Our customers roll stainless and mild steel sheet into tanks, ducts and drums. They weld the long joint by hand and want a longitudinal seam welding machine to do it in one pass.

1. Seam: 1,600 mm of butt weld without a stop.
2. Work: shells 300 to 900 mm in diameter and 450 to 1,600 mm long, of 0.5 to 2.5 mm sheet, up to 150 kg.
3. One person loads from one end. The machine carries the shell's weight while it slides on and off.
4. The joint must come to the weld line without marking or measuring, and both edges must lie flat over the whole seam.
5. Welding speed 100 to 1,000 mm/min; return over the full length in under 40 s. Arc length must hold without the operator's hand.
6. It must carry the customer's TIG torch: water-cooled, 350 A, barrel 35 mm, 5 kg with its leads. The root needs shielding gas.
7. Supplies: 230 V single phase at 10 A, air at 6 bar, cooling water and argon.
8. Room: 4.0 m long, 1.25 m wide and 2.9 m high, without supply leads and loose floor items. Mass up to 2,000 kg. A fork truck with forks of 150 x 60 mm must be able to move it.
9. Emergency stop at both ends. On a stop or loss of mains nothing may fall, and the work stays held.
10. Life: 50 shells a day, 220 days a year, for ten years.
11. Volume: 15 machines a year. Works cost up to 40,000 euros without the welding source.
12. We are a general machine builder that turns, welds, mills, cuts sheet and assembles. Suppliers nearby offer castings, forgings, mouldings, extrusions, gears, heat treatment, coating and automation parts.

The designer's answer:

**What the seam demands**

A shell slides over whatever backs its seam, so that backing must be free at one end during loading. Yet the edges must be pressed down hard over 1,600 mm. I plan 1,664 mm of clamping at about 17.5 N/mm on each edge: 35 N/mm x 1,664 mm = 58 kN on a bar inside the shell. Everything else follows from that load.

**A mandrel that is free only while loading**

A 100 mm bar held at one end alone would see 58.2 kN x 0.962 m = 56 kN m at its root. That is nearly 590 MPa on its 99 mm seat, and its end would drop some 50 mm. Cutting this to 4 mm by diameter alone takes a bar of about 188 mm. It would still fit a 300 mm shell, but it adds 320 kg, which uses up the reserve in the mass limit, and the column still takes the full 56 kN m.

So a latch carries the outer end during welding. With a stiff root it takes 19.7 kN and leaves 16.8 kN m at the hub; with a softer root it takes up to 21 kN. I size each piece for its worse case. The latch hangs from the two clamping beams, so the clamping force closes in a loop.

The bar is 42CrMo4. Stress is about 175 MPa at the hub, and about 195 MPa where the pipe channel opens the bar (16.0 kN m over 82,000 mm³). Welding this steel at its most bent section invites cracks, so it is shrunk into an S355 hub, and only the hub is welded to the root plate. At 250 °C the 99 mm bore grows about 0.27 mm against 0.09 mm of interference.

**Pressing every millimetre of edge**

Each side has sixteen aluminium fingers at a pitch of 104 mm, with copper tips. A lay-flat hose above them gives 0.3 N/mm² x 132 mm x 111/255 = 17 N/mm at the tips. One cylinder per finger would have to give the hose's 3,960 N. At 6 bar that is a bore of 92 mm, so the next standard size is 100 mm, and its body is wider than the pitch. Two hoses also replace 32 cylinders, which serves the cost aim.

The pivots lie 2 mm below the seam's level, so the tips move sideways less than 0.1 mm as they close. They have 9 mm of travel: 4 mm of open gap, and about 4 mm of mandrel sag, an estimate still to be tested. The tip gap can be set from 3 to 30 mm.

A copper insert backs the seam. Water runs beneath it, and gas reaches its groove through 2 mm holes.

**Finding the weld line**

Six stainless blades slide down at 50° into the groove and stop the first edge; the second is then pushed against it. Their pitch of 208 mm lets a 450 mm shell at the column end meet two. A 25 mm cylinder gives 247 N back up the slope, against about 50 N of weight.

Along the mandrel, a steel collar near the root stops the shell's inner end where the clamping begins. It stands astride the insert and rises above the open tips' undersides, so a shell held high can't ride over it. A weld or a tapped hole would weaken the bar where it is bent hard, so one M10 set screw holds the collar from below, where the bar is only compressed. At 25 N m it presses with about 12 kN, which holds some 3 kN against a push.

**A latch that load cannot open**

The roller stops straight below its pivot, so 21 kN makes no opening moment. The 63 mm cylinder pulls 1,680 N on a 40 mm lever, 67 N m; the arms need about 12 N m. An air valve touched by the shut latch passes the fingers' closing signal, so they can't close on an unsupported mandrel.

**Carrying the shell**

A V-shaped cradle with 72 ball transfers rises 900 mm on two size 30 guides. An air cylinder would need a separate lock to hold its height; a Tr30x6 screw holds by friction. Cradle and work weigh about 3.4 kN, and the drive gives 6 kN at 9 mm/s, or 54 W of useful power from a 250 W motor.

The worst case is a 150 kg shell with its centre at the cradle's end. With the cradle's own weight this is about 7 kN m: 95 MPa in the 100 x 120 x 5 spine alone, and 23 kN on each guide block. The screw stands 405 mm off the middle, which adds about 4.6 kN sideways on each block. Together that is 28 kN, so I buy blocks with a static rating of at least 50 kN.

The cradle plate takes half the moment to each side as twist, on its 155 mm height beside the spine. Without the trough's help, 3.5 kN m would make about 185 MPa of shear in a 20 mm plate, close to yield, and let the cradle's end sink nearly 50 mm. The plate is therefore 40 mm thick: about 50 MPa and 7 mm, or 10 mm with the bending of spine and trough.

**Moving and holding the torch**

The rail is a 90 x 180 aluminium profile. A steel beam would need long milled seats; the profile takes guides and rack in its slots, and the cost aim decides for it.

- Travel: 0.64 N m x 50 x 0.94 / 0.020 m = 1,500 N, against an allowance of 200 N for seals, chain and leads. The drive limits the reducer to 40 N m.
- Lift: a 32 mm cylinder pulls 415 N against about 150 N.
- Height: a stepper on an M16 screw gives 330 N against about 75 N. It follows the arc's voltage, and so the mandrel's sag.
- Cross: by handwheel, +-30 mm, with a lock screw.

**Processes for fifteen a year**

Casting patterns would be spread over few machines. Column, beams, base and cradle are therefore cut plate and tube, welded. Column, beams and cradle are stress-relieved before their seats are milled, so those plates carry 2 mm to spare. Small slides are sawn and machined from bar. Guides, rack, reducer, cylinders, screw jack, ball transfers, chain and control gear are bought.

**Leads, hoses and stopping**

The torch package, 26 mm thick, runs through a chain of 170 mm radius. A clamp on the carriage keeps it off rail and rack, and a free bow beyond serves lift and trims. Water hoses stay outside the column. Weld current returns from the mandrel's root, so it crosses no bearing.

A stop cuts the motors, the arc and the valve coils, and dumps the air supply. Closed-centre valves keep the clamping hoses as they are, and check valves hold what is raised.

**Building and servicing it**

Column on base first, then mandrel, beams with fingers, bridge, cradle, latch and centring unit. Rail, carriage and torch follow and are aligned to the groove; wiring comes last. With its spring and stop screw out, each finger lifts off by itself. The insert slides out once the end stub is off.

**Check against the brief**

- Seam: met, but with only 5 mm to spare. The torch covers 1,605 mm of the clamped length. Placing the longest shells within those 5 mm by hand would come down to measuring, so the collar on the mandrel sets their inner end.
- Work: lengths met. A 900 mm shell hangs down to 588 mm above the floor, and the trough sinks to 370 mm: met. A 300 mm shell in 2.5 mm sheet passes under the open tips with only 0.4 mm, which a shell out of round uses up. For it the mandrel has to be set lower on its jack screws; sliding it in and pressing it flat are to be tested.
- Carrying during loading: met. The cradle's last balls stand 1,011 mm past the mandrel's stub, against the 800 mm at which a 1,600 mm shell has its centre. With a cradle 500 mm shorter, any shell over about 1,020 mm would start with its centre beyond the balls and need a hoist. The cradle's end sinks about 10 mm under the heaviest shell, more than the 4 mm gap under the tips, so its height must be trimmed as that one slides in. The key for this is at the column, so a second key has to be added at the loading end before one person can load that shell alone. Sliding that shell in is to be tested.
- Weld line and flat edges: provided for; to be tested on samples.
- Speed: met. Welding takes about 40 to 400 rpm of the servo's 3,000; the return runs at 62 mm/s, so 1,800 mm takes 29 s. Arc length: to be tested.
- Torch: met, with a 35 mm clamp. Root gas: not yet met. The pipe channel is open at its inner end, so it needs a seal round the pipes, then a trial weld.
- Supplies: met, with under 5 A of the 10 A running: servo drive 1.6 A, inverter 1.4 A, and at most 120 W at 24 V.
- Room: met, 3.95 x 1.03 x 2.58 m.
- Mass: about 1,730 kg by estimate; to be weighed. Fork pockets are 170 x 70 mm inside: met.
- Stops: holding is met in the layout; holding times to be tested. One button is at the column, but the other stands 1.46 m short of the cradle's end, out of the loader's reach, so one has to be added there.
- Life: 110,000 clampings. I estimate 300,000 for the root; it and the channel's end are to be tested. Hoses, jack nut and guides still need life figures from their makers.
- Cost: not costed; the parts must be priced against the 40,000 euros before release. Hoses, slotted profile and welded plate serve it.

Two trade-offs remain. Flat sheets, which the brief doesn't ask for, would have to hang 3 to 4° to pass under the finger lugs. The beam ridges also hide the arc from someone standing beside the machine.

design.py (build123d, millimetres) builds the pieces and their assembly, and ends with product, the parts list, where each made piece names the folder of its shop programs. Its other words: bodies: what moves as one, the first standing still; joins: how the copies of a body hold; joints: a tree, each at 0 in the pose drawn; stops: copies that meet at the end of a range; loops: pins that close a linkage; couples: gears, screws, belts and cables; followers: pushed along until they touch; springs: their two ends; cables: drawn only; order: each copy with the way it comes from, and how far; show: about six seconds of the product at work; beside: lies by the product; carries: the load of its use; yearly: how many are made in a year; spec: the ratings, loads, sizes and flows of such a product; drives: what moves each axis; tools: tool points with their payload. Part 1 of 5:

FILE: design.py
"""Longitudinal seam welder: 1600 mm of weld, air finger banks, air latch, centring bar and lifting ball cradle.

x runs from the column's face to the latch; the operator stands on the +y side ("far"), the rail on the -y side ("near").
"""

import math
from functools import cache

from build123d import *


NEAR, FAR = -1, 1
SIDES = (NEAR, FAR)
CUT = Mode.SUBTRACT
CLEAR = {3: 3.4, 4: 4.5, 5: 5.5, 6: 6.6, 8: 9, 10: 11, 12: 13.5, 16: 17.5, 20: 22}
PITCH = {3: 0.5, 4: 0.7, 5: 0.8, 6: 1, 8: 1.25, 10: 1.5, 12: 1.75, 16: 2, 20: 2.5}
SKIM = 2  # milled off each seat of a weldment after welding
EDGE_BREAK = 0.3  # taken off the cut edges that a hand meets


def sin(a):
    return math.sin(math.radians(a))


def cos(a):
    return math.cos(math.radians(a))


def grid(us, vs):
    return [(u, v) for u in us for v in vs]


def four(du, dv, u=0, v=0):
    return grid((u - du, u + du), (v - dv, v + dv))


def row(first, pitch, count):
    return [first + pitch * k for k in range(count)]


def shifted(points, at):
    return [(at[0] + u, at[1] + v) for u, v in points]


# ---- Base
LEG_W, LEG_H, LEG_WALL, LEG_R = 100, 180, 6, 12
LEG_Y, LEG_Z = 300, 10
LEG_BACK, LEG_KNEE, LEG_NOSE = -500, 1295, 1420
NOSE_H = LEG_H - (LEG_NOSE - LEG_KNEE)
NOSE_EASE = 3
CAP_T, CAP_W = 5, 94
FORK_X, FORK_Z, FORK_W, FORK_H, FORK_R = (-35, 738), 85, 180, 80, 10  # the centre of gravity lies between the forks
BAR_AT, BAR_D, SLEEVE_WALL, SLEEVE_GAP = (1262, 98), 100, 5, 0.1
CROSS_X, CROSS_W = (FORK_X[0], -410), 180  # the rear fork runs through the front cross tube
TAB_L, TAB_T, TAB_HOLE = 80, 15, 48
LEDGE_W, LEDGE_T, BASE_BOLT_X = 35, 20, row(-470, 115, 5)

# ---- Column, measured from the top of its base plate
BASE_T, BASE_LIP = 15, 10
COLUMN_Z = LEG_Z + LEG_H + BASE_T
COLUMN_D, COLUMN_W, COLUMN_H = 500, 700, 1345
FACE_T, WALL_T, TOP_T = 25, 10, 25 - SKIM
WALL_H = COLUMN_H - TOP_T
HALF = COLUMN_W / 2
LEDGE_Y = HALF + LEDGE_W / 2
BASE_BOLTS = grid(BASE_BOLT_X, (-LEDGE_Y, LEDGE_Y))
RIB_Z, RIB_D = (930, 1150), 125
HATCH_W, HATCH_Z, DOOR_LAP, DOOR_T = 560, (80, 1250), 30, 2
DOOR_SCREWS = grid((-295, 295), row(110, 370, 4))
DOOR_VENTS = grid((-110, 0, 110), row(1090, 20, 6))
FAN_Z, FAN_BORE, FAN_COVER_D, FAN_COVER_T = 135, 76, 130, 2
FAN_SCREWS = four(35.75, 35.75)  # 80 mm fan, holes 71.5
BIG_GLANDS = [(-245, 360), (-250, 245)]
GLANDS, SILENCER_AT = [(-355, 295), (-275, 175), (-220, 145), (-430, 50), (-185, 475), (-440, 1270)], (-380, 150)
PANEL_AT, PANEL_CUT, PANEL_SCREWS = (-290, 1130), (190, 135), four(105, 60)
# Two thin panels over windows in the far wall carry the switches and the regulators
SWITCH_PANEL_AT, AIR_PANEL_AT, SUBPANEL, SUBPANEL_T, SUBPANEL_LAP, SUBPANEL_PITCH = (-350, 990), (-400, 560), (230, 110), 2.5, 20, 120
SWITCH_NECK, SWITCH_NOTCH, REGULATOR_NECK = 22, (3.2, 13), 30  # IEC 60947-5-1: hole 22.3 with its notch
CLIP_X, CLIP_Z, CLIP_PITCH, CLIP_T, WATER_HOSE_D = -60, (1150, 250), 22, 16, 8
HOOK_Y, HOOK_Z, HOOK_L, HOOK_H, HOOK_T = -335, (420, 730), 240, 190, 8
SWITCH_RAIL_Y, SWITCH_RAIL_Z, SWITCH_RAIL = -305, (290, 1320), (25, 10)
SWITCH_RAIL_SCREWS, LIMIT_BODY, LIMIT_NOSE = row(380, 450, 3), 18, 23
AIR_HOLES, GAS_HOLE, RETURN_WINDOW, LIMIT_LEAD_Y = grid((-149, 149), (1300,)), (280, 1295), (-25, 25, 1172, 1290), -275
RISER_AT, DUCTS, DUCT_D = (-450, 0), grid([-255], (-210, 210)), 40
GEAR_X, GEAR_W, GEAR_Z, GEAR_T = -198, 520, (235, 875), 3
GEAR_BAR, GEAR_BAR_Z, GEAR_SCREW_Y = (8, 40), (250, 860), (-245, 245)
EARTH_Y, DOOR_EARTH = 300, (-220, 140)
DIN_Z, DIN_L, DIN_H, DIN_SCREW_Y = (315, 575, 780), 460, 7.5, (-220, 220)  # EN 60715 rail 35 x 7.5
BOARD_AT, BOARD_SIZE, BOARD_T, BOARD_HOLES, BOARD_LIFT = (110, 440), (175, 80), 1.6, grid((-82, 0, 82), (-35, 35)), 10
# Control gear: y, rail, width, height, depth
DEVICES = {"Breaker": (-185, 2, 36, 85, 70), "Contactor": (-130, 2, 45, 80, 85), "Power supply": (-70, 2, 54, 125, 113),
           "Safety relay": (-4, 2, 72, 100, 115), "PLC": (115, 2, 162, 100, 75), "Servo drive": (-170, 1, 45, 150, 130),
           "Inverter": (-80, 1, 70, 130, 130), "Height controller": (10, 1, 72, 100, 90), "Terminal row": (-120, 0, 126, 55, 48), "Dump valve": (-23, 0, 54, 75, 70), "Valve island": (100, 0, 180, 75, 65)}
# The board's sockets: supply, controller, valve island, lift valve, fan, arc start
BOARD_SOCKETS = {"J1": (-70, 24), "J2": (0, 24), "J3": (-16, -24), "J4": (24, -24), "J5": (-70, -24), "J6": (70, -24)}

# ---- Clamping beams, measured from their underside; v is the distance from the seam
BEAM_Z = COLUMN_Z + COLUMN_H
BEAM_X = (-490, 1995)
SOLE_V, SOLE_T = (85, 350), 30 - SKIM
RIDGE, ROOF_T, ROOF_R, OUTER_SLOPE, INNER_SLOPE = (252, 170), 6, 12, 55, 40
BEAM_SEAT_V, BEAM_BOLTS = 80, grid((-430, -80), (130, 290))
BEAM_DOWELS, DOWEL_D, DOWEL_SLOT = grid((-465, -45), [210]), 12, (2, 20)  # the rear dowel floats in a long hole
END_T, REAR_T, BRIDGE_T, BRIDGE_H = 20, 10, 20, 165
BRIDGE_X = BEAM_X[1] + END_T
BRIDGE_BOLTS = [(290, 55), (250, 115), (170, 35)]
GUARD_T, GUARD_LEGS, GUARD_SCREW_D, GUARD_END = 1.5, (68, 30), 45, 40
GUARD_HOLE = 6  # wide, for the length of the row
GUARDS = {"Long ridge guard": (FAR, 250, 1990, 5), "Ridge guard": (NEAR, 250, 1370, 4), "Short ridge guard": (NEAR, 1510, 1990, 2)}
HOSE_EXITS, HOSE_EXIT_D = (1030, 1890), 115
STOP_BOX_X, STOP_BOX_D, STOP_BOX_SCREW_X = 1750, 118, (-44, 44)  # the stop button at the loading end
SHOE_W, SHOE_T, SHOE_Z, SHOE_SCREWS = 120, 3, (-20, 40), grid((-40, 40), [25])
POST_X, SEAT_W, SEAT_H, SEAT_T, SEAT_V = (105, 1440), 120, 165, 10, (255, 360)
SEAT_CHEEK_T, SEAT_TOP_T, POST_FOOT_T, POST_RIB_T, POST_RIB_X = 8, 15, 12, 12, 12
POST_BOLTS = grid((-42, 42), (-275, -340))
SEAT_SCREW_Z = 125  # the screw shuts the thread for a lifting eye
POST_SHIFT, POST_SHIM = 4, 2  # slots and shims set the rail over the groove
POST_HEAD_W, POST_HEAD_H, POST_HEAD_T, POST_HEAD_X = 140, 135, 15, 50

# ---- Finger banks, measured from the middle of a bank
BANK_X, FINGERS, FINGER_PITCH = 1107, 16, 104
FINGER_W, FINGER_T, HEEL_W = 100, 30, 88
# The pivot lies just under the sheet, so the tips press the butt shut as they sink with the mandrel
PIVOT_V, PIVOT_Z, PIVOT_D = 260, -64, 12
NOSE_V, HEEL_V, TAIL_V, NOSE_LAND = 22, 232, 297, 2
FOOT_V, FOOT_H = 249, 15  # the heel's foot rides on the rod in an open seat
SPRING_V, SPRING_D, SPRING_WIRE, SPRING_POCKET, SPRING_FREE, SPRING_COILS, SPRING_PLUG = 281, 16, 2.5, 22, 39, 6, 20  # 297 N, nearly twice what lifts a finger
STOP_V = 235  # a set screw sets how far each finger opens
TIP_V, TIP_W, TIP_L, TIP_T, TIP_BEVEL, TIP_SCREW_X, TIP_GRIP = 5, 60, 103, 10, 9, (-30, 30), 8
NOTCH_W, NOTCH_D, NOTCHED = 12, 3.5, row(1, 2, 6)  # these near fingers' tips let the centring blades by
ROCK = 2  # 9 at the tips: the open gap of 4, and the mandrel's sag
LUG_T, LUG_W = 15, 24
NEST_V, NEST_T, NEST_L = (228, 338), 12, 1704
NEST_SCREW_V, NEST_SCREW_X, NEST_SHIFT = 318, row(-760, 190, 9), (-3.5, 10)  # tips 3 to 30 apart
SPACER_X, SPACER_W, SPACER_Z, SPACER_T, SPACER_HOLE, SPACER_TOP = (-822, -392, -302, 148, 238, 668), 48, (-16, 30), 8, 13, 17
HOSE_V, HOSE_T, HOSE_WALL, HOSE_L, HOSE_CLAMP = (74, 224), 18, 2.5, 1684, 24
HOSE_SCREWS = four((HOSE_L + HOSE_CLAMP) / 2, 46, 0, sum(HOSE_V) / 2)
FINGER_X = row(-FINGER_PITCH * (FINGERS - 1) / 2, FINGER_PITCH, FINGERS)
LUG_X = row(-FINGER_PITCH * FINGERS / 2, FINGER_PITCH, FINGERS + 1)
PIVOT_L = FINGER_PITCH * FINGERS + LUG_T

# ---- Mandrel, measured from its axis
MANDREL_Z, MANDREL_D, MANDREL_END, MANDREL_DROP = 1435, 100, 2050, 50
ROOT_X, ROOT_W, ROOT_Z, ROOT_GRIP, ROOT_RECESS = (-SKIM, 50 - 2 * SKIM), 270, (-240, 110), 23, 39
ROOT_BOLTS, RETURN_STUD = grid((-103, 103), (-205, 25)), (0, 35)
HUB_D, HUB_L, HUB_SPIGOT, HUB_SEAT, HUB_SHRINK = 140, 145, 130, 99, 0.09  # the bar is shrunk into the hub
ROOT_BORE, ROOT_BEVEL = HUB_SPIGOT + 0.4, 14  # the bevel is the groove for the hub's rear weld, which lies under the plate's faced back
INSERT_X, INSERT_Z, INSERT_W, DOVETAIL, DOVETAIL_R, INSERT_PLAY = 245, (38, 53), 34, 76, 12.5, 0.15
INSERT_END_PLAY, INSERT_R = 3, DOVETAIL_R - INSERT_PLAY  # it can grow before its round end meets the slot's
INSERT_START = INSERT_X - DOVETAIL_R + INSERT_END_PLAY
INSERT_HEAD, INSERT_CHAMFER, INSERT_RAMP = (40, 4), 2, (3.5, 8)  # its top is 36 wide, and ramps up from the stub
GROOVE, GAS_X = (4.7, 0.5), row(300, 52, 32)
CHANNEL, CHANNEL_X, CHANNEL_R = (24.2, 6.1), 165, 7
PIPE_D, PIPE_Y, PIPE_TURN, GAS_PIPE_END, UNION_GRIP = 6, 9, 2020, 275, 13
RISER_X, RISER_H, RISER_END = row(178, 22, 3), 30, 75  # water, gas and water leave the mandrel outside the column
STUB_PILOT, STUB_FLANGE, STUB_D, STUB_L, STUB_FLAT, STUB_FLAT_X, STUB_LAND, STUB_RAMP = (25, 15), (98, 20), 49.5, 115, 12, 30, 8, 15
FLANGE_CONE, STUB_TIP_D = (89, 12), 38  # the one leads a shell on, the other the latch's arms
STUB_SCREWS = four(25.5, 25.5)
JACK_X, JACK_BLOCK, JACK_BLOCK_Z = 22, (40, 70, 25), 905
SEAM_Z = MANDREL_Z + INSERT_Z[1]
PIPE_Z = INSERT_Z[0] - CHANNEL[1] + PIPE_D / 2
SHELL_D, SHELL_T, SHELL_X, SHELL_GAP = 320, 1.5, (275, 785), 0.4
SHELL_STOP_T, SHELL_STOP_Y, SHELL_STOP_Z, SHELL_STOP_GAP, SHELL_STOP_SCREW = 25, 80, (-85, 60), INSERT_HEAD[0] + 2, 30  # its face lies where the clamping begins

# ---- Latch, measured from its pivot
LATCH_X, LATCH_Z, LATCH_SWING = 2140, 1620, 90
ARM_Y, ARM_T, ARM_R, ROLLER_D = 25, 20, 42, 50  # the arms fit the stub, and keep it on the weld line
ROLLER_Z = MANDREL_Z - STUB_FLAT - ROLLER_D / 2 - LATCH_Z
LEVER, LEVER_PIN, LATCH_PIN, BUSH_D, BUSH_FLANGE = (40, -40), 16, 25, 32, (40, 2)
TIE_Z = (-135, -85)
CHEEK_Y, CHEEK_R, BRACKET_T, BRACKET_Z, BRACKET_W = ARM_Y + ARM_T + BUSH_FLANGE[1] + 0.25, 45, 20, (-60, 185), 260
BRACKET_X = BRIDGE_X + BRIDGE_T + BRACKET_T - LATCH_X
BRACKET_BOLTS = grid((-95, 95), (-35, 55))  # in slots: the latch goes down with the mandrel
LATCH_JACK_X = BRACKET_X - BRACKET_T - BRIDGE_T / 2
INTERLOCK_Y, INTERLOCK_Z, INTERLOCK_T, INTERLOCK_SCREW_Y = (0, 46), -45, 36, (6, 19)
UPRIGHT_X, UPRIGHT_T, HEAD_Z, HEAD_END, ANCHOR = (-42, -6), 30, (385, 440), 85, (40, 410)
CLEVIS_GAP, CLEVIS_W = 32, 60  # ISO 15552 fork MP2, bore 63; it takes the upright as rolled and painted
FENDER_L, FENDER_Z, FENDER_T, FENDER_SCREW_Z = 390, (-16, 34), 10, (-4, 22)

# ---- Centring bar: s runs up its slide from the seam, n square to that
CENTRE_X, CENTRE_SLOPE, CENTRE_Z, CENTRE_STROKE = 1020, 50, SEAM_Z - 0.2, 200  # the blades end in the root groove
BOOM_S, BOOM_N, BOOM_W, BOOM_WALL = (308, 660), (-35, -5), 50, 3
BOOM_FOOT_D, BOOM_FOOT_W, BOOM_FOOT_T, BOOM_CHEEK_T, BOOM_SHIM = (35, 115), 130, 8, 8, 1.5
BOOM_SCREWS = grid((-50, 50), (55, 95))
GUIDE_S, GUIDE_SCREWS, GUIDE_N, YOKE_SCREW_X = (316, 376), grid((-13, 13), (330, 362)), 20, (-22, 22)
YOKE_DOWELS, YOKE_DOWEL_D, YOKE_SLOT = grid((-44, 44), [31]), 6, 1  # the yoke has one round hole and one long one, in which the second dowel floats
KEY_HOLE = 11  # lets an M6 head into a tube
BAR_S, BAR_N, BAR_X, BAR_WALL = (270, 300), (3, 43), (-630, 490), 4
BLADE_W, BLADE_T, BLADE_TONGUE, BLADE_SCREW_X, BLADE_SHIFT = 80, 3, (8, 25), (-25, 25), 3
BLADE_X = [BANK_X + FINGER_X[k] - CENTRE_X for k in NOTCHED]

# ---- Rail, measured from the middle of its section
RAIL_X, RAIL_Y, RAIL_Z, RAIL_W, RAIL_H = (-400, 1850), -210, 1980, 90, 180
SLOT_PITCH, SLOT_LIP, CORE_D = 45, 6, 10.2
SLOT_Z = row(-1.5 * SLOT_PITCH, SLOT_PITCH, 4)
WAY_Z, WAY_X, WAY_SCREW_X = (SLOT_Z[0], SLOT_Z[3]), (-385, 1835), row(-355, 60, 37)
SLOT_BAR = (14, 5)
CORES = four(SLOT_PITCH / 2, SLOT_Z[3])
RAIL_END_T, RAIL_END_Y, BUFFER_AT, SENSOR_AT, SENSOR_LEAD_AT = 10, 72, (59, 12), (59, -15), (0, -15)
MODULE, TEETH, PINION_W, PINION_HUB, PINION_BORE = 2, 20, 20, (30, 12), 14
RACK, RACK_HOLE, RACK_GRIP, RACK_SCREW_X = 20, 12.5, 14, WAY_SCREW_X[::2]
RACK_LINE = SLOT_PITCH / 2 - RACK_HOLE + MODULE
TRAY_X, TRAY_Y, TRAY_Z, TRAY_H, TRAY_T = (-210, 1820), (-630, -410), 2002, 32, 3
TRAY_ARM_X, TRAY_SCREW_Y, BRACE = (-110, 1600), (-612, -428), 70
CHAIN_PITCH, CHAIN_H, CHAIN_W, CHAIN_R, CHAIN_LINKS, CHAIN_X = 72, 60, 160, 170, 22, 535
CHAIN_Y, CHAIN_Z = sum(TRAY_Y) / 2, TRAY_Z + TRAY_T + CHAIN_H / 2
CHAIN_END_X, CHAIN_SCREWS = -80, grid((-60,), (-55, 55))
# Profile guides: rail width, height, bolt; block width, length, height over all, hole pitch, thread, its depth
GUIDE_20, GUIDE_30 = (20, 17.5, 5, 44, 77, 30, (36, 32), 5, 6), (28, 26, 8, 60, 97, 45, (40, 40), 8, 12)
WAY_HOLE = {5: 6, 8: 9}  # guides and rack are sold with holes 1 over their bolts, which takes up the pitch error of a long row

# ---- Carriage, measured from the lift's axis, the back of its plate and the underside of its top
CARRIAGE_X, CARRIAGE_Y, CARRIAGE_Z = 60, RAIL_Y + RAIL_W / 2 + GUIDE_20[5], 2100
TRAVEL, LIFT = (-140, 1660), 100
PLATE_X, PLATE_T, PLATE_Z, TOP_Y = (-290, 40), 15, (-220, -280), (-190, 90)
BLOCKS = grid((-240, -60), [RAIL_Z + z - CARRIAGE_Z for z in WAY_Z])
TOP_SCREW_X = row(-270, 75, 4)
DOG_X, DOG, DOG_SCREW_X = (-295, 105), (20, 50), (-200, -100)
PINION_AT = (-65, RAIL_Y + RACK_LINE - MODULE * TEETH / 2 - CARRIAGE_Y)
PINION_Z, REDUCER_PILOT, REDUCER_H, REDUCER_SCREWS, SERVO_SCREWS = -28, 50, 75, four(28, 28), four(24.75, 24.75)
PINION_GUARD, PINION_GUARD_SCREWS, CARRIAGE_EARTH = (36, 58, 25), grid((-20, 20), [-48]), (-70, -172)
LIFT_WAY_Z, LIFT_WAY_SCREW_Z, LIFT_BLOCK_Z = (-278, -8), row(-263, 60, 5), (-60, -138)
LIFT_Y, LIFT_W, LIFT_T, LIFT_Z = PLATE_T + GUIDE_20[5], 60, 20, (-305, -20)
RAM_Y = LIFT_Y + LIFT_T / 2
RAM_SCREWS = four(16.25, 16.25)  # ISO 15552, bore 32
MAST_AT, MAST, MAST_WALL, MAST_FOOT, MAST_FOOT_T, MAST_SCREWS = (-195, -135), (120, 80), 3, (180, 90), 10, four(76, 25)
DECK_Z, DECK_T = CHAIN_Z + 2 * CHAIN_R + CHAIN_H / 2 - CARRIAGE_Z, 8
BOX_AT, BOX, BOX_SCREWS = (-200, -205), (300, 190, 165), four(120, 65)
BOX_PORTS, BOX_PORT_D = [(-60, -60), (90, 60)], 28
# The clamp that keeps the head's leads off rail and rack: x along them, in from the mast and out between lift cylinder and torch
CABLE_CLAMP_AT, CABLE_CLAMP, CABLE_CLAMP_SCREWS = Pos(0, -125) * Rot(0, 0, 65), (30, 60, 56), grid([0], (-23, 23))
PACKAGE_D, PACKAGE_Y, STEPPER_LEAD_D, STEPPER_LEAD_Y = 26, 4, 6, -14
# Cross and height slide: x along the screw, z up from the back
SLIDE_Z, TRIM = -260, 30
FRAME_L, FRAME_W, FRAME_H, FRAME_WALL, FRAME_FLOOR = 180, 80, 42, 20, 8
SADDLE_L, SADDLE_Z = FRAME_L - 2 * FRAME_WALL - 2 * TRIM, (9, 52)
SLIDE_AXIS, ROD_Y, ROD_D, SPINDLE_D, JOURNALS, WHEEL_SEAT = 26, 27, 12, 16, (10, 18), (12, 30)
SLIDE_HOLES, FRAME_BOLT_Y = (-27, 27), (-13.5, 13.5)
SLIDE_PATTERN = grid(SLIDE_HOLES, SLIDE_HOLES)
RELIEF_R, RELIEF_L = 9, 50
KEEPER_T, KEEPER_SCREWS = 3, grid((-27, 27), (10,))
WHEEL_X, WHEEL_D, WHEEL_SCREW = FRAME_L / 2 + KEEPER_T + 1, 125, 8
# The height slide's stepper motor holds the arc's length
MOUNT_X, MOUNT_L, MOUNT_H, MOUNT_GRIP, THRUST_T, COUPLING_D, COUPLING_L, SHAFT_SCREW_X = FRAME_L / 2 + KEEPER_T, 50, 60, 29, 4, 26, 40, 38
STEPPER_W, STEPPER_L, STEPPER_FLANGE, STEPPER_PILOT, STEPPER_SHAFT, STEPPER_SCREWS = 57, 56, 5, 38.1, (8, 21), four(23.57, 23.57)  # NEMA 23
CLAMP_W, CLAMP_T, CLAMP_AXIS, CLAMP_SLIT, TORCH_D = 76, 20, 26, 2, 35
TORCH_TIP = SEAM_Z + 4.5 + LIFT - CARRIAGE_Z - SLIDE_Z

# ---- Cradle, measured from the back of its plate and the underside of its trough
PAD_W, PAD_T = 40, 25 - SKIM  # each guide lies on a milled pad, against its shoulder
CRADLE_X, CRADLE_Z, CRADLE_RANGE = PAD_T + GUIDE_30[5] - SKIM, 1150, (-780, 120)
MAST_WAY_Y, MAST_WAY_Z, MAST_WAY_SCREW_Z = (-215, 215), (15, 1265), row(40, 80, 16)
CRADLE_T, CRADLE_END, CRADLE_BLOCKS = 40, 3135, grid(MAST_WAY_Y, (-100, 50))
FLAG, FLAG_Z, OVERRUN = (30, 25), (155, 185), 10  # passes 3 from the limit switches, which trip short of the ends
LIMIT_Z = [CRADLE_Z - COLUMN_Z + edge + end - way * OVERRUN for edge, end, way in zip(FLAG_Z, CRADLE_RANGE, (-1, 1))]
SPINE_W, SPINE_H, SPINE_WALL, SPINE_R = 100, 120, 5, 10
WING, WING_SLOPE, TROUGH_T, TROUGH_R = 277, 30, 4, 5
CRADLE_RIB_X, CRADLE_RIB_T = row(635, 665, 4), 8
BALL_X, BALL_D = row(152, 174, 18), (30, 160)
SCREW_AT, SHELF_Z, SHELF, SHELF_T, CELL_T, STEADY_Z, STEADY_T = (-30, -405), 1280, (130, 115), 15, 20, 125, 20
JACK_SCREWS, GUSSET_X, GUSSET_T, STEADY_BUSH = four(40, 33), (-95, -10), 10, (20, 25)
CELL_TOP, CELL_BASE, CELL_RING, CELL_SCREWS = 8, 11, 60, four(44, 14)
NUT_BLOCK, NUT_BLOCK_Z, NUT_D, NUT_SCREWS, NUT_BOLTS = (140, 80), (-20, 100), 45, four(20, 20), grid((-20, 20), (-5, 85))
NUT_SEAT, NUT_RECESS, NUT_FLANGE, WEAR_GAP = 25, 72, (69, 12), 3  # the block stands on the nut's flange, over a safety nut
WORM_Y, WORM_Z, MOTOR_X, MOTOR_SCREWS = -18, 45, -125, four(26.5, 26.5)  # IEC frame 63, flange B14

PEDALS = [(245, -680, 44), (125, 590, 60)]
# The leads end on the floor, side by side: places in the row, radius, length
PLUG_X, PLUG_Y = -1000, [*row(-500, -60, 2), *row(480, 60, 2), *row(-740, -60, 4)]
PLUGS = {"Weld plug": ((0, 1), 20, 100), "Hose coupling": ((2, 3, 6, 7), 10, 45), "Remote plug": ((4,), 12, 55), "Mains plug": ((5,), 27, 125)}


# ---- Features. Points are (y, z) for the x axis, (x, z) for y and (x, y) for z.
def across(axis, a):
    return {"x": Plane.YZ.offset(a), "y": Plane.XZ.offset(-a), "z": Plane.XY.offset(a)}[axis]


WAYS = {"x": (1, 0, 0), "y": (0, 1, 0), "z": (0, 0, 1), "-x": (-1, 0, 0), "-y": (0, -1, 0), "-z": (0, 0, -1)}


def facing(way, a, points, datum=Location()):
    """Places on the face at a, with their z along way."""
    return [datum * Plane(across(way[-1], a).from_local_coords(p), z_dir=WAYS[way]).location for p in points]


def outline(corners):
    """A sketch through corners (u, v) or (u, v, radius)."""
    points, spans = [Vector(c[:2]) for c in corners], []
    for k, (corner, p) in enumerate(zip(corners, points)):
        if len(corner) == 2:
            spans.append((p, None, p))
            continue
        a, b = (points[k - 1] - p).normalized(), (points[(k + 1) % len(points)] - p).normalized()
        half, r = a.get_angle(b) / 2, corner[2]
        reach = r * cos(half) / sin(half)
        spans.append((p + a * reach, p + (a + b).normalized() * (r / sin(half) - r), p + b * reach))
    with BuildSketch() as sketch:
        with BuildLine():
            for (start, middle, end), following in zip(spans, spans[1:] + spans[:1]):
                if middle is not None:
                    ThreePointArc(start, middle, end)
                if (following[0] - end).length > 1e-6:
                    Line(end, following[0])
        make_face()
    return sketch.sketch


def rect(u0, u1, v0, v1, r=0):
    return [(u, v, r) if r else (u, v) for u, v in ((u0, v0), (u1, v0), (u1, v1), (u0, v1))]


def centred(w, h, r=0, at=(0, 0)):
    return rect(at[0] - w / 2, at[0] + w / 2, at[1] - h / 2, at[1] + h / 2, r)


def slot(at, d, back, ahead):
    """A long hole along v."""
    return rect(at[0] - d / 2, at[0] + d / 2, at[1] - back - d / 2, at[1] + ahead + d / 2, d / 2)


def mirrored(half):
    """An outline from its half at u > 0."""
    return [*half, *[(-c[0], *c[1:]) for c in reversed(half)]]


def prism(axis, a0, a1, *outlines, mode=Mode.ADD):
    """Sketches extruded along an axis."""
    faces = [across(axis, min(a0, a1)) * face for corners in outlines for face in outline(corners).faces()]
    extrude(faces, abs(a1 - a0), dir=WAYS[axis], mode=mode)


def block(x0, x1, y0, y1, z0, z1, mode=Mode.ADD):
    with Locations(((x0 + x1) / 2, (y0 + y1) / 2, (z0 + z1) / 2)):
        Box(abs(x1 - x0), abs(y1 - y0), abs(z1 - z0), mode=mode)


def boss(axis, a0, a1, d, points=((0, 0),), mode=Mode.ADD):
    with Locations(*facing(axis, (a0 + a1) / 2, points)):
        Cylinder(d / 2, abs(a1 - a0), mode=mode)


def holes(axis, a0, a1, d, points=((0, 0),)):
    boss(axis, a0, a1, d, points, CUT)


def countersinks(way, a, d, points, depth):
    """For ISO 10642 screws."""
    with Locations(*facing(way, a, points)):
        CounterSinkHole(CLEAR[d] / 2, 1.12 * d, depth, 90)


def seats(way, a, d, points, depth):
    """Reamed holes with a lead-in of 0.5."""
    with Locations(*facing(way, a, points)):
        CounterSinkHole(d / 2, d / 2 + 0.5, depth, 90)


def turned(axis, profile, mode=Mode.ADD):
    """A profile of (radius, place along the axis), revolved."""
    plane = Plane((0, 0, 0), x_dir={"x": (0, 1, 0), "y": (1, 0, 0), "z": (1, 0, 0)}[axis], z_dir={"x": (0, 0, -1), "y": (0, 0, 1), "z": (0, -1, 0)}[axis])
    revolve((plane * outline(profile)).faces(), Axis((0, 0, 0), WAYS[axis]), mode=mode)


def box_tube(axis, a0, a1, w, h, wall, r, at=(0, 0)):
    prism(axis, a0, a1, centred(w, h, r, at))
    prism(axis, a0, a1, centred(w - 2 * wall, h - 2 * wall, r - wall, at), mode=CUT)


def folded(path, t, r):
    """The section of a bent sheet that lies to the left of path; r is the inside radius."""
    points = [Vector(p) for p in path]
    ways = [(b - a).normalized() for a, b in zip(points, points[1:])]
    under, over = [], []
    for p, a, b in zip(points, ways[:1] + ways, ways + ways[-1:]):
        q, turn = p + Vector(-a.Y - b.Y, a.X + b.X) * (t / (1 + a.dot(b))), a.cross(b).Z
        radii = ((), ()) if abs(turn) < 1e-9 else ((r + t,), (r,)) if turn > 0 else ((r,), (r + t,))
        under.append((p.X, p.Y, *radii[0]))
        over.append((q.X, q.Y, *radii[1]))
    return under + over[::-1]


# ---- Base
def make_leg():
    with BuildPart() as leg:
        box_tube("x", LEG_BACK, LEG_NOSE, LEG_W, LEG_H, LEG_WALL, LEG_R, (0, LEG_H / 2))
        prism("y", -LEG_W, LEG_W, [(LEG_KNEE, LEG_H), *nose_corner(), (LEG_NOSE, LEG_H)], mode=CUT)
        prism("y", -LEG_W, LEG_W, *[centred(FORK_W + 2 * SLEEVE_GAP, FORK_H + 2 * SLEEVE_GAP, FORK_R + SLEEVE_GAP, (x, FORK_Z)) for x in FORK_X], mode=CUT)
        holes("y", -LEG_W, LEG_W, BAR_D + 2 * SLEEVE_GAP, [BAR_AT])
    return leg.part


def nose_corner():
    """The flat that clears the bend of the nose cap."""
    return [(LEG_NOSE - NOSE_EASE, NOSE_H + NOSE_EASE), (LEG_NOSE, NOSE_H - NOSE_EASE * math.sqrt(2))]


def make_fork_sleeve():
    with BuildPart() as sleeve:
        box_tube("y", -LEG_W / 2, LEG_W / 2, FORK_W, FORK_H, SLEEVE_WALL, FORK_R)
    return sleeve.part


def make_bar_sleeve():
    with BuildPart() as sleeve:
        boss("y", -LEG_W / 2, LEG_W / 2, BAR_D)
        holes("y", -LEG_W / 2, LEG_W / 2, BAR_D - 2 * SLEEVE_WALL)
    return sleeve.part


NOSE_PATH = [(LEG_KNEE - LEG_NOSE + CAP_T, LEG_H - CAP_T), (0, NOSE_H), (0, TAB_T)]


def make_nose_cap():
    with BuildPart() as cap:
        prism("y", -CAP_W / 2, CAP_W / 2, folded(NOSE_PATH, CAP_T, CAP_T))
    return cap.part


def make_tail_cap():
    with BuildPart() as cap:
        prism("x", -CAP_T, 0, rect(-CAP_W / 2, CAP_W / 2, TAB_T, LEG_H - LEG_WALL / 2, 5))
    return cap.part


def make_foot_tab():
    with BuildPart() as tab:
        prism("z", 0, TAB_T, [(0, -CAP_W / 2), (TAB_L, -CAP_W / 2, 15), (TAB_L, CAP_W / 2, 15), (0, CAP_W / 2)])
        holes("z", 0, TAB_T, 16, [(TAB_HOLE, 0)])
    return tab.part


def make_cross_tube():
    with BuildPart() as tube:
        box_tube("y", LEG_W / 2 - LEG_Y, LEG_Y - LEG_W / 2, CROSS_W, LEG_H, LEG_WALL, LEG_R, (0, LEG_H / 2))
    return tube.part


def make_ledge():
    """The column is bolted to it."""
    with BuildPart() as ledge:
        block(-COLUMN_D, BASE_LIP, -LEDGE_W / 2, LEDGE_W / 2, -LEDGE_T, 0)
        holes("z", -LEDGE_T, 0, 12, grid(BASE_BOLT_X, [0]))
    return ledge.part


# ---- Column
def make_base_plate():
    with BuildPart() as plate:
        prism("z", -BASE_T, 0, rect(-COLUMN_D - BASE_LIP, BASE_LIP, -HALF - LEDGE_W, HALF + LEDGE_W, 5))
        holes("z", -BASE_T, 0, CLEAR[12], BASE_BOLTS)
    return plate.part


FACE_GLANDS = [*AIR_HOLES, GAS_HOLE, *grid([LIMIT_LEAD_Y], LIMIT_Z)]
ROOT_SEAT = rect(-ROOT_W / 2 - 2, ROOT_W / 2 + 2, JACK_BLOCK_Z + JACK_BLOCK[2] + 3, WALL_H + 20, 16)


def make_face_plate():
    with BuildPart() as plate:
        prism("x", -FACE_T, 0, rect(-HALF, HALF, 0, WALL_H))
        prism("x", -FACE_T, 0, rect(*RETURN_WINDOW, 15), mode=CUT)
        prism("x", -SKIM, 0, ROOT_SEAT, mode=CUT)
        holes("x", -FACE_T, 0, FAN_BORE, [(0, FAN_Z)])
        holes("x", -FACE_T, 0, CLEAR[4], [(y, FAN_Z + z) for y, z in FAN_SCREWS])
        holes("x", -FACE_T, 0, 20, [(y, z + MANDREL_Z - COLUMN_Z) for y, z in ROOT_BOLTS])
        holes("x", -12, 0, 6, grid([SWITCH_RAIL_Y], SWITCH_RAIL_SCREWS))
        holes("x", -FACE_T, 0, 16, FACE_GLANDS)
    return plate.part


def make_guide_pad():
    with BuildPart() as pad:
        block(*MAST_WAY_Z, -PAD_W / 2, PAD_W / 2, 0, PAD_T + SKIM)
        block(*MAST_WAY_Z, -GUIDE_30[0] / 2, PAD_W, PAD_T, PAD_T + SKIM, CUT)
        holes("z", 0, PAD_T, 8, grid(MAST_WAY_SCREW_Z, [0]))
    return pad.part


def side_wall():
    prism("y", -WALL_T / 2, WALL_T / 2, rect(WALL_T - COLUMN_D, -FACE_T, 0, WALL_H))


def make_near_wall():
    with BuildPart() as wall:
        side_wall()
        holes("y", -WALL_T, WALL_T, 32, BIG_GLANDS)
        holes("y", -WALL_T, WALL_T, 20, [*GLANDS, SILENCER_AT])
    return wall.part


SUBPANEL_SCREWS = four(*(size / 2 - SUBPANEL_LAP / 2 for size in SUBPANEL))
SUBPANEL_HOLES = grid((-SUBPANEL_PITCH / 2, SUBPANEL_PITCH / 2), [0])


def make_far_wall():
    long, short = (size - 2 * SUBPANEL_LAP for size in SUBPANEL)
    screws = shifted(PANEL_SCREWS, PANEL_AT) + shifted(SUBPANEL_SCREWS, SWITCH_PANEL_AT) + shifted([(v, u) for u, v in SUBPANEL_SCREWS], AIR_PANEL_AT)
    with BuildPart() as wall:
        side_wall()
        prism("y", -WALL_T, WALL_T, centred(*PANEL_CUT, 5, PANEL_AT), centred(long, short, 5, SWITCH_PANEL_AT), centred(short, long, 5, AIR_PANEL_AT), mode=CUT)
        holes("y", -WALL_T, WALL_T, 4, screws)
        holes("y", -WALL_T, WALL_T, 5, grid([CLIP_X], CLIP_Z))
        holes("y", -WALL_T, WALL_T, 20, [GLANDS[3]])
    return wall.part


def subpanel(hole):
    prism("z", 0, SUBPANEL_T, centred(*SUBPANEL, 6))
    holes("z", 0, SUBPANEL_T, CLEAR[4], SUBPANEL_SCREWS)
    holes("z", 0, SUBPANEL_T, hole, SUBPANEL_HOLES)


def make_switch_panel():
    with BuildPart() as panel:
        subpanel(SWITCH_NECK + 0.3)
        prism("z", 0, SUBPANEL_T, *[rect(u - SWITCH_NOTCH[0] / 2, u + SWITCH_NOTCH[0] / 2, 0, SWITCH_NOTCH[1]) for u, _ in SUBPANEL_HOLES], mode=CUT)
        holes("z", 0, SUBPANEL_T, CLEAR[6])  # earth stud
    return panel.part


def make_air_panel():
    with BuildPart() as panel:
        subpanel(REGULATOR_NECK + 0.5)
    return panel.part


def make_back_wall():
    with BuildPart() as wall:
        prism("x", 0, WALL_T, rect(-HALF, HALF, 0, WALL_H))
        prism("x", 0, WALL_T, rect(-HATCH_W / 2, HATCH_W / 2, *HATCH_Z, 20), mode=CUT)
        holes("x", 0, WALL_T, 6, DOOR_SCREWS)
    return wall.part


def make_top_plate():
    with BuildPart() as plate:
        prism("z", -TOP_T, SKIM, rect(-COLUMN_D, -2 * SKIM, -HALF, HALF))
        prism("z", 0, SKIM, *[rect(-COLUMN_D, 0, side * BEAM_SEAT_V, side * HALF) for side in SIDES], mode=CUT)
        holes("z", -TOP_T, 0, CLEAR[20], [(x, side * v) for x, v in BEAM_BOLTS for side in SIDES])
        seats("z", 0, DOWEL_D - 0.02, [(x, side * v) for x, v in BEAM_DOWELS for side in SIDES], TOP_T)
        holes("z", -TOP_T, SKIM, DUCT_D, [RISER_AT, *DUCTS])
    return plate.part


def make_column_rib():
    inside = HALF - WALL_T
    with BuildPart() as rib:
        prism("z", 0, WALL_T, [(0, -inside + 15), (0, inside - 15), (-15, inside), (-RIB_D, inside), (-RIB_D, -inside), (-15, -inside)])
    return rib.part


def make_gear_bar():
    with BuildPart() as bar:
        block(0, GEAR_BAR[0], WALL_T - HALF, HALF - WALL_T, -GEAR_BAR[1] / 2, GEAR_BAR[1] / 2)
        holes("x", 0, GEAR_BAR[0], 6, grid((*GEAR_SCREW_Y, EARTH_Y), [0]))
    return bar.part


def make_jack_block():
    depth, width, height = JACK_BLOCK
    with BuildPart() as lug:
        prism("z", 0, height, [(0, -width / 2), (depth, -width / 2, 10), (depth, width / 2, 10), (0, width / 2)])
        holes("z", 0, height, 20, [(JACK_X, 0)])
    return lug.part


def make_shelf():
    """Carries the cradle's screw jack; its origin is on the screw."""
    wall, edge = -HALF - SCREW_AT[1], -HALF - SCREW_AT[1] - SHELF[1]
    with BuildPart() as shelf:
        prism("z", 0, SHELF_T, mirrored([(SHELF[0] / 2, wall), (SHELF[0] / 2, edge, 10), (18, edge), (18, 18, 18)]))
        holes("z", 0, SHELF_T, CLEAR[8], CELL_SCREWS)
    return shelf.part


def make_shelf_gusset():
    with BuildPart() as gusset:
        prism("x", 0, GUSSET_T, [(0, 0), (-95, 0), (-95, -12), (-12, -85), (0, -85)])
    return gusset.part


def make_steady():
    """Holds the foot of the cradle's screw."""
    wall = -HALF - SCREW_AT[1]
    with BuildPart() as steady:
        prism("z", 0, STEADY_T, mirrored([(30, wall), (30, -30, 30)]))
        seats("z", STEADY_T, STEADY_BUSH[1], [(0, 0)], STEADY_T)
    return steady.part


def bush(bore, outside, length, flange_d, flange_t):
    """A flanged bush on its flange's underside, 0.07 tight in its seat, with 0.1 of play on its shaft."""
    inner, outer = bore / 2 + 0.05, outside / 2 + 0.035
    return [(inner + 0.5, flange_t), (flange_d / 2, flange_t), (flange_d / 2, 0), (outer, 0), (outer, 1 - length), (outer - 0.5, -length),
            (inner + 0.5, -length), (inner, 0.5 - length), (inner, flange_t - 0.5)]


STEADY_BUSH_PROFILE = bush(*STEADY_BUSH, STEADY_T, 32, 3)


def make_steady_bush():
    with BuildPart() as part:
        turned("z", STEADY_BUSH_PROFILE)
    return part.part


def make_hose_hook():
    with BuildPart() as hook:
        prism("y", 0, HOOK_T, [(0, 0), (0, HOOK_H - 40), (40 - HOOK_L, HOOK_H - 40, 15), (25 - HOOK_L, HOOK_H, 5), (-HOOK_L, HOOK_H, 5), (-HOOK_L, 90, 50), (-70, 0, 60)])
    return hook.part


def make_door():
    with BuildPart() as door:
        prism("x", -DOOR_T, 0, rect(-HATCH_W / 2 - DOOR_LAP, HATCH_W / 2 + DOOR_LAP, HATCH_Z[0] - DOOR_LAP, HATCH_Z[1] + DOOR_LAP, 10))
        prism("x", -DOOR_T, 0, *[centred(90, 6, 3, at) for at in DOOR_VENTS], mode=CUT)
        holes("x", -DOOR_T, 0, CLEAR[6], [*DOOR_SCREWS, DOOR_EARTH])
    return door.part


def make_fan_cover():
    with BuildPart() as cover:
        boss("x", 0, FAN_COVER_T, FAN_COVER_D)
        prism("x", 0, FAN_COVER_T, *[centred(2 * round(math.sqrt((FAN_BORE / 2) ** 2 - z * z)) - 4, 5, 2.5, (0, z)) for z in row(-27, 9, 7)], mode=CUT)
        holes("x", 0, FAN_COVER_T, CLEAR[4], FAN_SCREWS)
    return cover.part


LIMIT_SCREW_Z = (-14, 14)


def make_switch_rail():
    with BuildPart() as rail:
        block(0, SWITCH_RAIL[1], -SWITCH_RAIL[0] / 2, SWITCH_RAIL[0] / 2, *SWITCH_RAIL_Z)
        holes("x", 0, SWITCH_RAIL[1], CLEAR[6], grid([0], SWITCH_RAIL_SCREWS))
        holes("x", 0, SWITCH_RAIL[1], 4, [(0, z + dz) for z in LIMIT_Z for dz in LIMIT_SCREW_Z])
    return rail.part


BOARD_POSTS = [(BOARD_AT[0] + y, BOARD_AT[1] + z) for y, z in BOARD_HOLES]


def make_gear_plate():
    with BuildPart() as plate:
        prism("x", -GEAR_T, 0, rect(-GEAR_W / 2, GEAR_W / 2, *GEAR_Z, 5))
        holes("x", -GEAR_T, 0, CLEAR[6], grid(GEAR_SCREW_Y, GEAR_BAR_Z))
        holes("x", -GEAR_T, 0, CLEAR[5], grid(DIN_SCREW_Y, DIN_Z))
        holes("x", -GEAR_T, 0, 4.2, BOARD_POSTS)
    return plate.part


def make_valve_board():
    with BuildPart() as board:
        prism("z", 0, BOARD_T, centred(*BOARD_SIZE))
        holes("z", 0, BOARD_T, 3.2, BOARD_HOLES)
    return board.part


# ---- Clamping beams
def down_roof(outer, d, lift=0):
    """(v, z) at d down the outer or inner slope from the ridge, lifted off the roof."""
    way, slope = (1, OUTER_SLOPE) if outer else (-1, INNER_SLOPE)
    return RIDGE[0] + way * (d * cos(slope) + lift * sin(slope)), RIDGE[1] - d * sin(slope) + lift * cos(slope)


def on_roof(side, outer, x, d, lift=0):
    (v, z), (v1, z1) = down_roof(outer, d, lift), down_roof(outer, d, lift + 1)
    return Plane((x, side * v, z), x_dir=(1, 0, 0), z_dir=(0, side * (v1 - v), z1 - z)).location


def roof_path(side, outer_leg, inner_leg, under):
    """Over the ridge; a sheet on it lies under the roof's surface, or on top."""
    path = sorted((side * v, z) for v, z in (down_roof(True, outer_leg), RIDGE, down_roof(False, inner_leg)))
    return path[::-1] if under else path


ROOF_LEGS = [(RIDGE[1] - SOLE_T - ROOF_T * cos(a)) / sin(a) for a in (OUTER_SLOPE, INNER_SLOPE)]


def guard_screws(name):
    _, x0, x1, count = GUARDS[name]
    return row(x0 + GUARD_END, (x1 - x0 - 2 * GUARD_END) / (count - 1), count)


def roof_holes(places, d):
    with Locations(*places):
        Cylinder(d / 2, 3 * ROOF_T, mode=CUT)


def roof(side):
    with BuildPart() as part:
        prism("x", *BEAM_X, folded(roof_path(side, *ROOF_LEGS, True), ROOF_T, ROOF_R))
        roof_holes([on_roof(side, True, x, GUARD_SCREW_D) for name in GUARDS if GUARDS[name][0] == side for x in guard_screws(name)], 5)
        if side == NEAR:
            roof_holes([on_roof(side, True, x, HOSE_EXIT_D) for x in HOSE_EXITS], 20)
            roof_holes([on_roof(side, False, CENTRE_X + x, d) for x, d in BOOM_SCREWS], 6)
        else:
            roof_holes([on_roof(side, True, HOSE_EXITS[1], HOSE_EXIT_D)], 20)
            roof_holes([on_roof(side, True, STOP_BOX_X, STOP_BOX_D)], 16)
            roof_holes([on_roof(side, True, STOP_BOX_X + x, STOP_BOX_D) for x in STOP_BOX_SCREW_X], 5)
    return part.part


def make_near_roof():
    return roof(NEAR)


def make_far_roof():
    return roof(FAR)


def ridge_guard(name):
    side, x0, x1, _ = GUARDS[name]
    with BuildPart() as guard:
        prism("x", x0, x1, folded(roof_path(side, *GUARD_LEGS, False), GUARD_T, GUARD_T))
        roof_holes([on_roof(side, True, x, GUARD_SCREW_D) for x in guard_screws(name)], GUARD_HOLE)
    return guard.part


def make_long_ridge_guard():
    return ridge_guard("Long ridge guard")


def make_ridge_guard():
    return ridge_guard("Ridge guard")


def make_short_ridge_guard():
    return ridge_guard("Short ridge guard")


def dowel_slot(side):
    (x, v), d = BEAM_DOWELS[0], DOWEL_D + 0.06
    return centred(d + DOWEL_SLOT[0], d, d / 2, (x, side * v))


def sole(side):
    def in_bank(points):
        return [(BANK_X - side * x, side * v) for x, v in points]

    with BuildPart() as part:
        block(*BEAM_X, side * SOLE_V[0], side * SOLE_V[1], 0, SOLE_T)
        holes("z", 0, SOLE_T, 20, [(x, side * v) for x, v in BEAM_BOLTS])
        seats("-z", 0, DOWEL_D + 0.03, [(BEAM_DOWELS[1][0], side * BEAM_DOWELS[1][1])], SOLE_T)
        prism("z", 0, DOWEL_SLOT[1], dowel_slot(side), mode=CUT)
        holes("z", 0, SOLE_T, 12, in_bank(grid(NEST_SCREW_X, [NEST_SCREW_V])))
        holes("z", 0, 15, 6, in_bank(HOSE_SCREWS))
        holes("y", side * SOLE_V[1], side * (SOLE_V[1] - 15), 8, [(BANK_X - side * (x + dx), SPACER_TOP) for x in SPACER_X for dx in (-SPACER_HOLE, SPACER_HOLE)])
        holes("z", 0, SOLE_T, DUCT_D, [DUCTS[SIDES.index(side)]])
    return part.part


def make_near_sole():
    return sole(NEAR)


def make_far_sole():
    return sole(FAR)


GABLE = [(SOLE_V[0], 0), (SOLE_V[1], 0), (*down_roof(True, (SOLE_V[1] - RIDGE[0]) / cos(OUTER_SLOPE)),), (*RIDGE, ROOF_R + ROOF_T),
         (*down_roof(False, (RIDGE[0] - SOLE_V[0]) / cos(INNER_SLOPE)),)]


def make_beam_end():
    with BuildPart() as plate:
        prism("x", -END_T / 2, END_T / 2, GABLE)
        holes("x", -END_T, END_T, 16, BRIDGE_BOLTS)
    return plate.part


def make_beam_tail():
    with BuildPart() as plate:
        prism("x", -REAR_T / 2, REAR_T / 2, GABLE)
    return plate.part


def make_bridge():
    with BuildPart() as bridge:
        prism("x", 0, BRIDGE_T, mirrored([GABLE[1], GABLE[2], (*down_roof(True, (RIDGE[1] - BRIDGE_H) / sin(OUTER_SLOPE)), 20)]))
        holes("x", 0, BRIDGE_T, CLEAR[16], [(side * v, z) for side in SIDES for v, z in BRIDGE_BOLTS])
        holes("x", 0, BRIDGE_T, 16, [(y, z + LATCH_Z - BEAM_Z) for y, z in BRACKET_BOLTS])
        holes("x", 0, BRIDGE_T, 6, SHOE_SCREWS)
    return bridge.part


SHOE_PATH = [(BANK_X + FINGER_PITCH * FINGERS / 2 + 4 - BRIDGE_X, -HOSE_T - FINGER_T - TIP_T), (0, SHOE_Z[0]), (0, SHOE_Z[1])]

def make_entry_shoe():
    """Leads a shell that is held too high down under the first tips."""
    with BuildPart() as shoe:
        prism("y", -SHOE_W / 2, SHOE_W / 2, folded(SHOE_PATH, SHOE_T, 2 * SHOE_T))
        holes("x", -SHOE_T, 0, CLEAR[6], SHOE_SCREWS)
    return shoe.part


# ---- Rail posts, measured from their middle on the near beam
def make_seat_front():
    with BuildPart() as plate:
        prism("y", -SEAT_T, 0, rect(-SEAT_W / 2, SEAT_W / 2, 0, SEAT_H))
        holes("y", -SEAT_T, 0, 12, [(0, SEAT_SCREW_Z)])
    return plate.part


def make_seat_cheek():
    (v0, z0), (v1, z1) = down_roof(True, 22), down_roof(True, ROOF_LEGS[0] - 8)
    with BuildPart() as cheek:
        prism("x", -SEAT_CHEEK_T / 2, SEAT_CHEEK_T / 2, [(-SOLE_V[1], z1), (-v1, z1), (-v0, z0), (-v0, SEAT_H), (-SOLE_V[1], SEAT_H)])
    return cheek.part


SEAT_OUTLINE = rect(-SEAT_W / 2, SEAT_W / 2, -SEAT_V[1], -SEAT_V[0], 3)


def make_seat_top():
    with BuildPart() as plate:
        prism("z", 0, SEAT_TOP_T, SEAT_OUTLINE)
        holes("z", 0, SEAT_TOP_T, 10, POST_BOLTS)
    return plate.part


def make_post_shim():
    with BuildPart() as shim:
        prism("z", -POST_SHIM, 0, SEAT_OUTLINE)
        holes("z", -POST_SHIM, 0, CLEAR[10], POST_BOLTS)
    return shim.part


def make_post_foot():
    with BuildPart() as plate:
        prism("z", 0, POST_FOOT_T, SEAT_OUTLINE)
        prism("z", 0, POST_FOOT_T, *[slot(at, CLEAR[10] + 1, POST_SHIFT, POST_SHIFT) for at in POST_BOLTS], mode=CUT)
    return plate.part


POST_Z = BEAM_Z + SEAT_H + SEAT_TOP_T + POST_SHIM
POST_HEAD_Y, POST_HEAD_Z = RAIL_Y - RAIL_W / 2, RAIL_Z - RAIL_H / 2
POST_HEAD_BOLTS = grid((-POST_HEAD_X, POST_HEAD_X), [SLOT_Z[k] + RAIL_H / 2 for k in (0, 2)])


def make_post_rib():
    face, top = POST_HEAD_Y - POST_HEAD_T, POST_HEAD_Z + POST_HEAD_H - POST_Z - 10
    with BuildPart() as rib:
        prism("x", 0, POST_RIB_T, [(-352, POST_FOOT_T), (-285, POST_FOOT_T), (-285, 45, 40), (face, 95, 80), (face, top), (face - 45, top - 25, 20), (face - 45, 105, 120), (-352, 35, 30)])
    return rib.part


def make_post_head():
    with BuildPart() as plate:
        prism("y", -POST_HEAD_T, 0, rect(-POST_HEAD_W / 2, POST_HEAD_W / 2, 0, POST_HEAD_H, 10))
        holes("y", -POST_HEAD_T, 0, CLEAR[8], POST_HEAD_BOLTS)
    return plate.part


# ---- Finger banks. A finger's origin is its pivot; its tip points to +y.
def make_nesting_bar():
    with BuildPart() as bar:
        prism("z", -NEST_T, 0, rect(-NEST_L / 2, NEST_L / 2, -NEST_V[1], -NEST_V[0], 3))
        prism("z", -NEST_T, 0, *[slot((x, -NEST_SCREW_V), CLEAR[12], -NEST_SHIFT[0], NEST_SHIFT[1]) for x in NEST_SCREW_X], mode=CUT)
        holes("y", -NEST_V[1], 26 - NEST_V[1], 6, [(x - SPACER_HOLE, -NEST_T / 2) for x in SPACER_X])
    return bar.part


def make_finger_lug():
    with BuildPart() as lug:
        prism("x", -LUG_T / 2, LUG_T / 2, mirrored([(LUG_W / 2, -NEST_T - PIVOT_Z), (LUG_W / 2, -LUG_W / 2, LUG_W / 2)]))
        seats("x", LUG_T / 2, PIVOT_D + 0.1, [(0, 0)], LUG_T)
    return lug.part


def make_finger_rod():
    with BuildPart() as rod:
        boss("x", -PIVOT_L / 2, PIVOT_L / 2, PIVOT_D)
        for end in (-1, 1):
            holes("x", end * PIVOT_L / 2, end * (PIVOT_L / 2 - 13), 6)
    return rod.part


TIP_Y, FINGER_TOP = PIVOT_V - TIP_V - TIP_W / 2, -HOSE_T - PIVOT_Z
FINGER_UNDER = FINGER_TOP - FINGER_T
FINGER_FOOT, FINGER_SEAT, TIP_SCREW_SEAT = FINGER_UNDER - FOOT_H, PIVOT_D + 0.1, 10


def make_finger():
    """Hose, spring and stop screw all press it onto the rod; with spring and stop screw out, it lifts off by itself."""
    nose, tail, foot = PIVOT_V - NOSE_V, PIVOT_V - TAIL_V, PIVOT_V - FOOT_V
    with BuildPart() as finger:
        prism("x", -FINGER_W / 2, FINGER_W / 2, [(tail, FINGER_UNDER), (tail + FOOT_H, FINGER_FOOT), (foot, FINGER_FOOT), (foot, FINGER_UNDER), (nose, FINGER_UNDER),
                                                 (nose, FINGER_UNDER + NOSE_LAND), (nose + NOSE_LAND - FINGER_T, FINGER_TOP), (tail, FINGER_TOP)])
        prism("z", FINGER_FOOT, FINGER_TOP, *[heel_relief(side) for side in SIDES], mode=CUT)
        holes("x", -FINGER_W, FINGER_W, FINGER_SEAT)
        holes("z", FINGER_FOOT, FINGER_TOP, SPRING_PLUG, [(0, PIVOT_V - SPRING_V)])
        holes("z", FINGER_UNDER, FINGER_TOP, CLEAR[5], grid(TIP_SCREW_X, [TIP_Y]))
        holes("z", FINGER_UNDER + TIP_GRIP, FINGER_TOP, TIP_SCREW_SEAT, grid(TIP_SCREW_X, [TIP_Y]))
        holes("z", FINGER_UNDER, FINGER_TOP, 6, [(0, PIVOT_V - STOP_V)])
    return finger.part


def heel_relief(side):
    """Room for a lug."""
    return [(side * HEEL_W / 2, -FINGER_W), (side * HEEL_W / 2, PIVOT_V - HEEL_V), (side * FINGER_W, PIVOT_V - HEEL_V), (side * FINGER_W, -FINGER_W)]


TIP_SECTION = mirrored([(TIP_W / 2, -TIP_T), (TIP_W / 2, -TIP_BEVEL), (TIP_W / 2 - TIP_BEVEL, 0)])


def copper_tip(notched):
    """Its screws come from above, between the beams."""
    edge = TIP_W / 2 - NOTCH_D
    with BuildPart() as tip:
        prism("x", -TIP_L / 2, TIP_L / 2, TIP_SECTION)
        holes("z", -TIP_T, 0, 5, grid(TIP_SCREW_X, [0]))
        if notched:
            prism("x", -NOTCH_W / 2, NOTCH_W / 2, [(edge, -TIP_T), (TIP_W, -TIP_T), (TIP_W, 0), (edge - TIP_T, 0)], mode=CUT)
    return tip.part


def make_finger_tip():
    return copper_tip(False)


def make_notched_tip():
    return copper_tip(True)


SPRING_Z = FINGER_TOP - SPRING_POCKET
SPRING_L = -NEST_T - PIVOT_Z - SPRING_Z


def make_finger_spring():
    with BuildPart() as spring:
        boss("z", 0, SPRING_L, SPRING_D)
        holes("z", 0, SPRING_L, SPRING_D - 2 * SPRING_WIRE)
    return spring.part


def make_spacing_plate():
    with BuildPart() as plate:
        prism("y", -SPACER_T, 0, rect(-SPACER_W / 2, SPACER_W / 2, *SPACER_Z, 4))
        holes("y", -SPACER_T, 0, CLEAR[8], grid((-SPACER_HOLE, SPACER_HOLE), [SPACER_TOP]))
        holes("y", -SPACER_T, 0, CLEAR[6], [(-SPACER_HOLE, -NEST_T / 2)])
        holes("y", -SPACER_T, 0, 6, [(SPACER_HOLE, -NEST_T / 2)])
    return plate.part


# ---- Mandrel
NECK_Z, INSERT_TOP = INSERT_Z[1] - INSERT_HEAD[1], INSERT_HEAD[0] - 2 * INSERT_CHAMFER
NECK_Y = INSERT_W / 2 - (NECK_Z - INSERT_Z[0]) * cos(DOVETAIL) / sin(DOVETAIL)


def open_slot(x, w, r):
    """From a round end at x out of the mandrel's free end."""
    return [(x, -w / 2, r), (MANDREL_END + w, -w / 2), (MANDREL_END + w, w / 2), (x, w / 2, r)]


def make_mandrel():
    """Whole in the hub, where it is bent most."""
    with BuildPart() as bar:
        boss("x", 0, HUB_L + 5, HUB_SEAT)
        boss("x", HUB_L + 5, MANDREL_END, MANDREL_D)
        dovetail = across("z", INSERT_Z[0]) * outline(open_slot(INSERT_X - DOVETAIL_R, INSERT_W + 2 * INSERT_PLAY, DOVETAIL_R))
        extrude(dovetail.faces(), INSERT_Z[1] - INSERT_Z[0], dir=WAYS["z"], taper=90 - DOVETAIL, mode=CUT)
        prism("z", INSERT_Z[0] - CHANNEL[1], INSERT_Z[1], open_slot(CHANNEL_X, CHANNEL[0], CHANNEL_R), mode=CUT)  # for the pipes, and the gas between them
        holes("x", MANDREL_END - STUB_PILOT[1] - 3, MANDREL_END, STUB_PILOT[0])
        holes("x", MANDREL_END - 25, MANDREL_END, 10, STUB_SCREWS)
        holes("x", 0, 20, 10, [RETURN_STUD])
    return bar.part


HUB_BORE = HUB_SEAT - HUB_SHRINK
HUB_PROFILE = [(HUB_BORE / 2, 0), (HUB_SPIGOT / 2, 0), (HUB_SPIGOT / 2, ROOT_X[1]), (HUB_D / 2, ROOT_X[1]), (HUB_D / 2, HUB_L - 3), (HUB_D / 2 - 3, HUB_L), (HUB_BORE / 2 + 1.5, HUB_L), (HUB_BORE / 2, HUB_L - 1.5)]


def make_root_hub():
    with BuildPart() as hub:
        turned("x", HUB_PROFILE)
    return hub.part
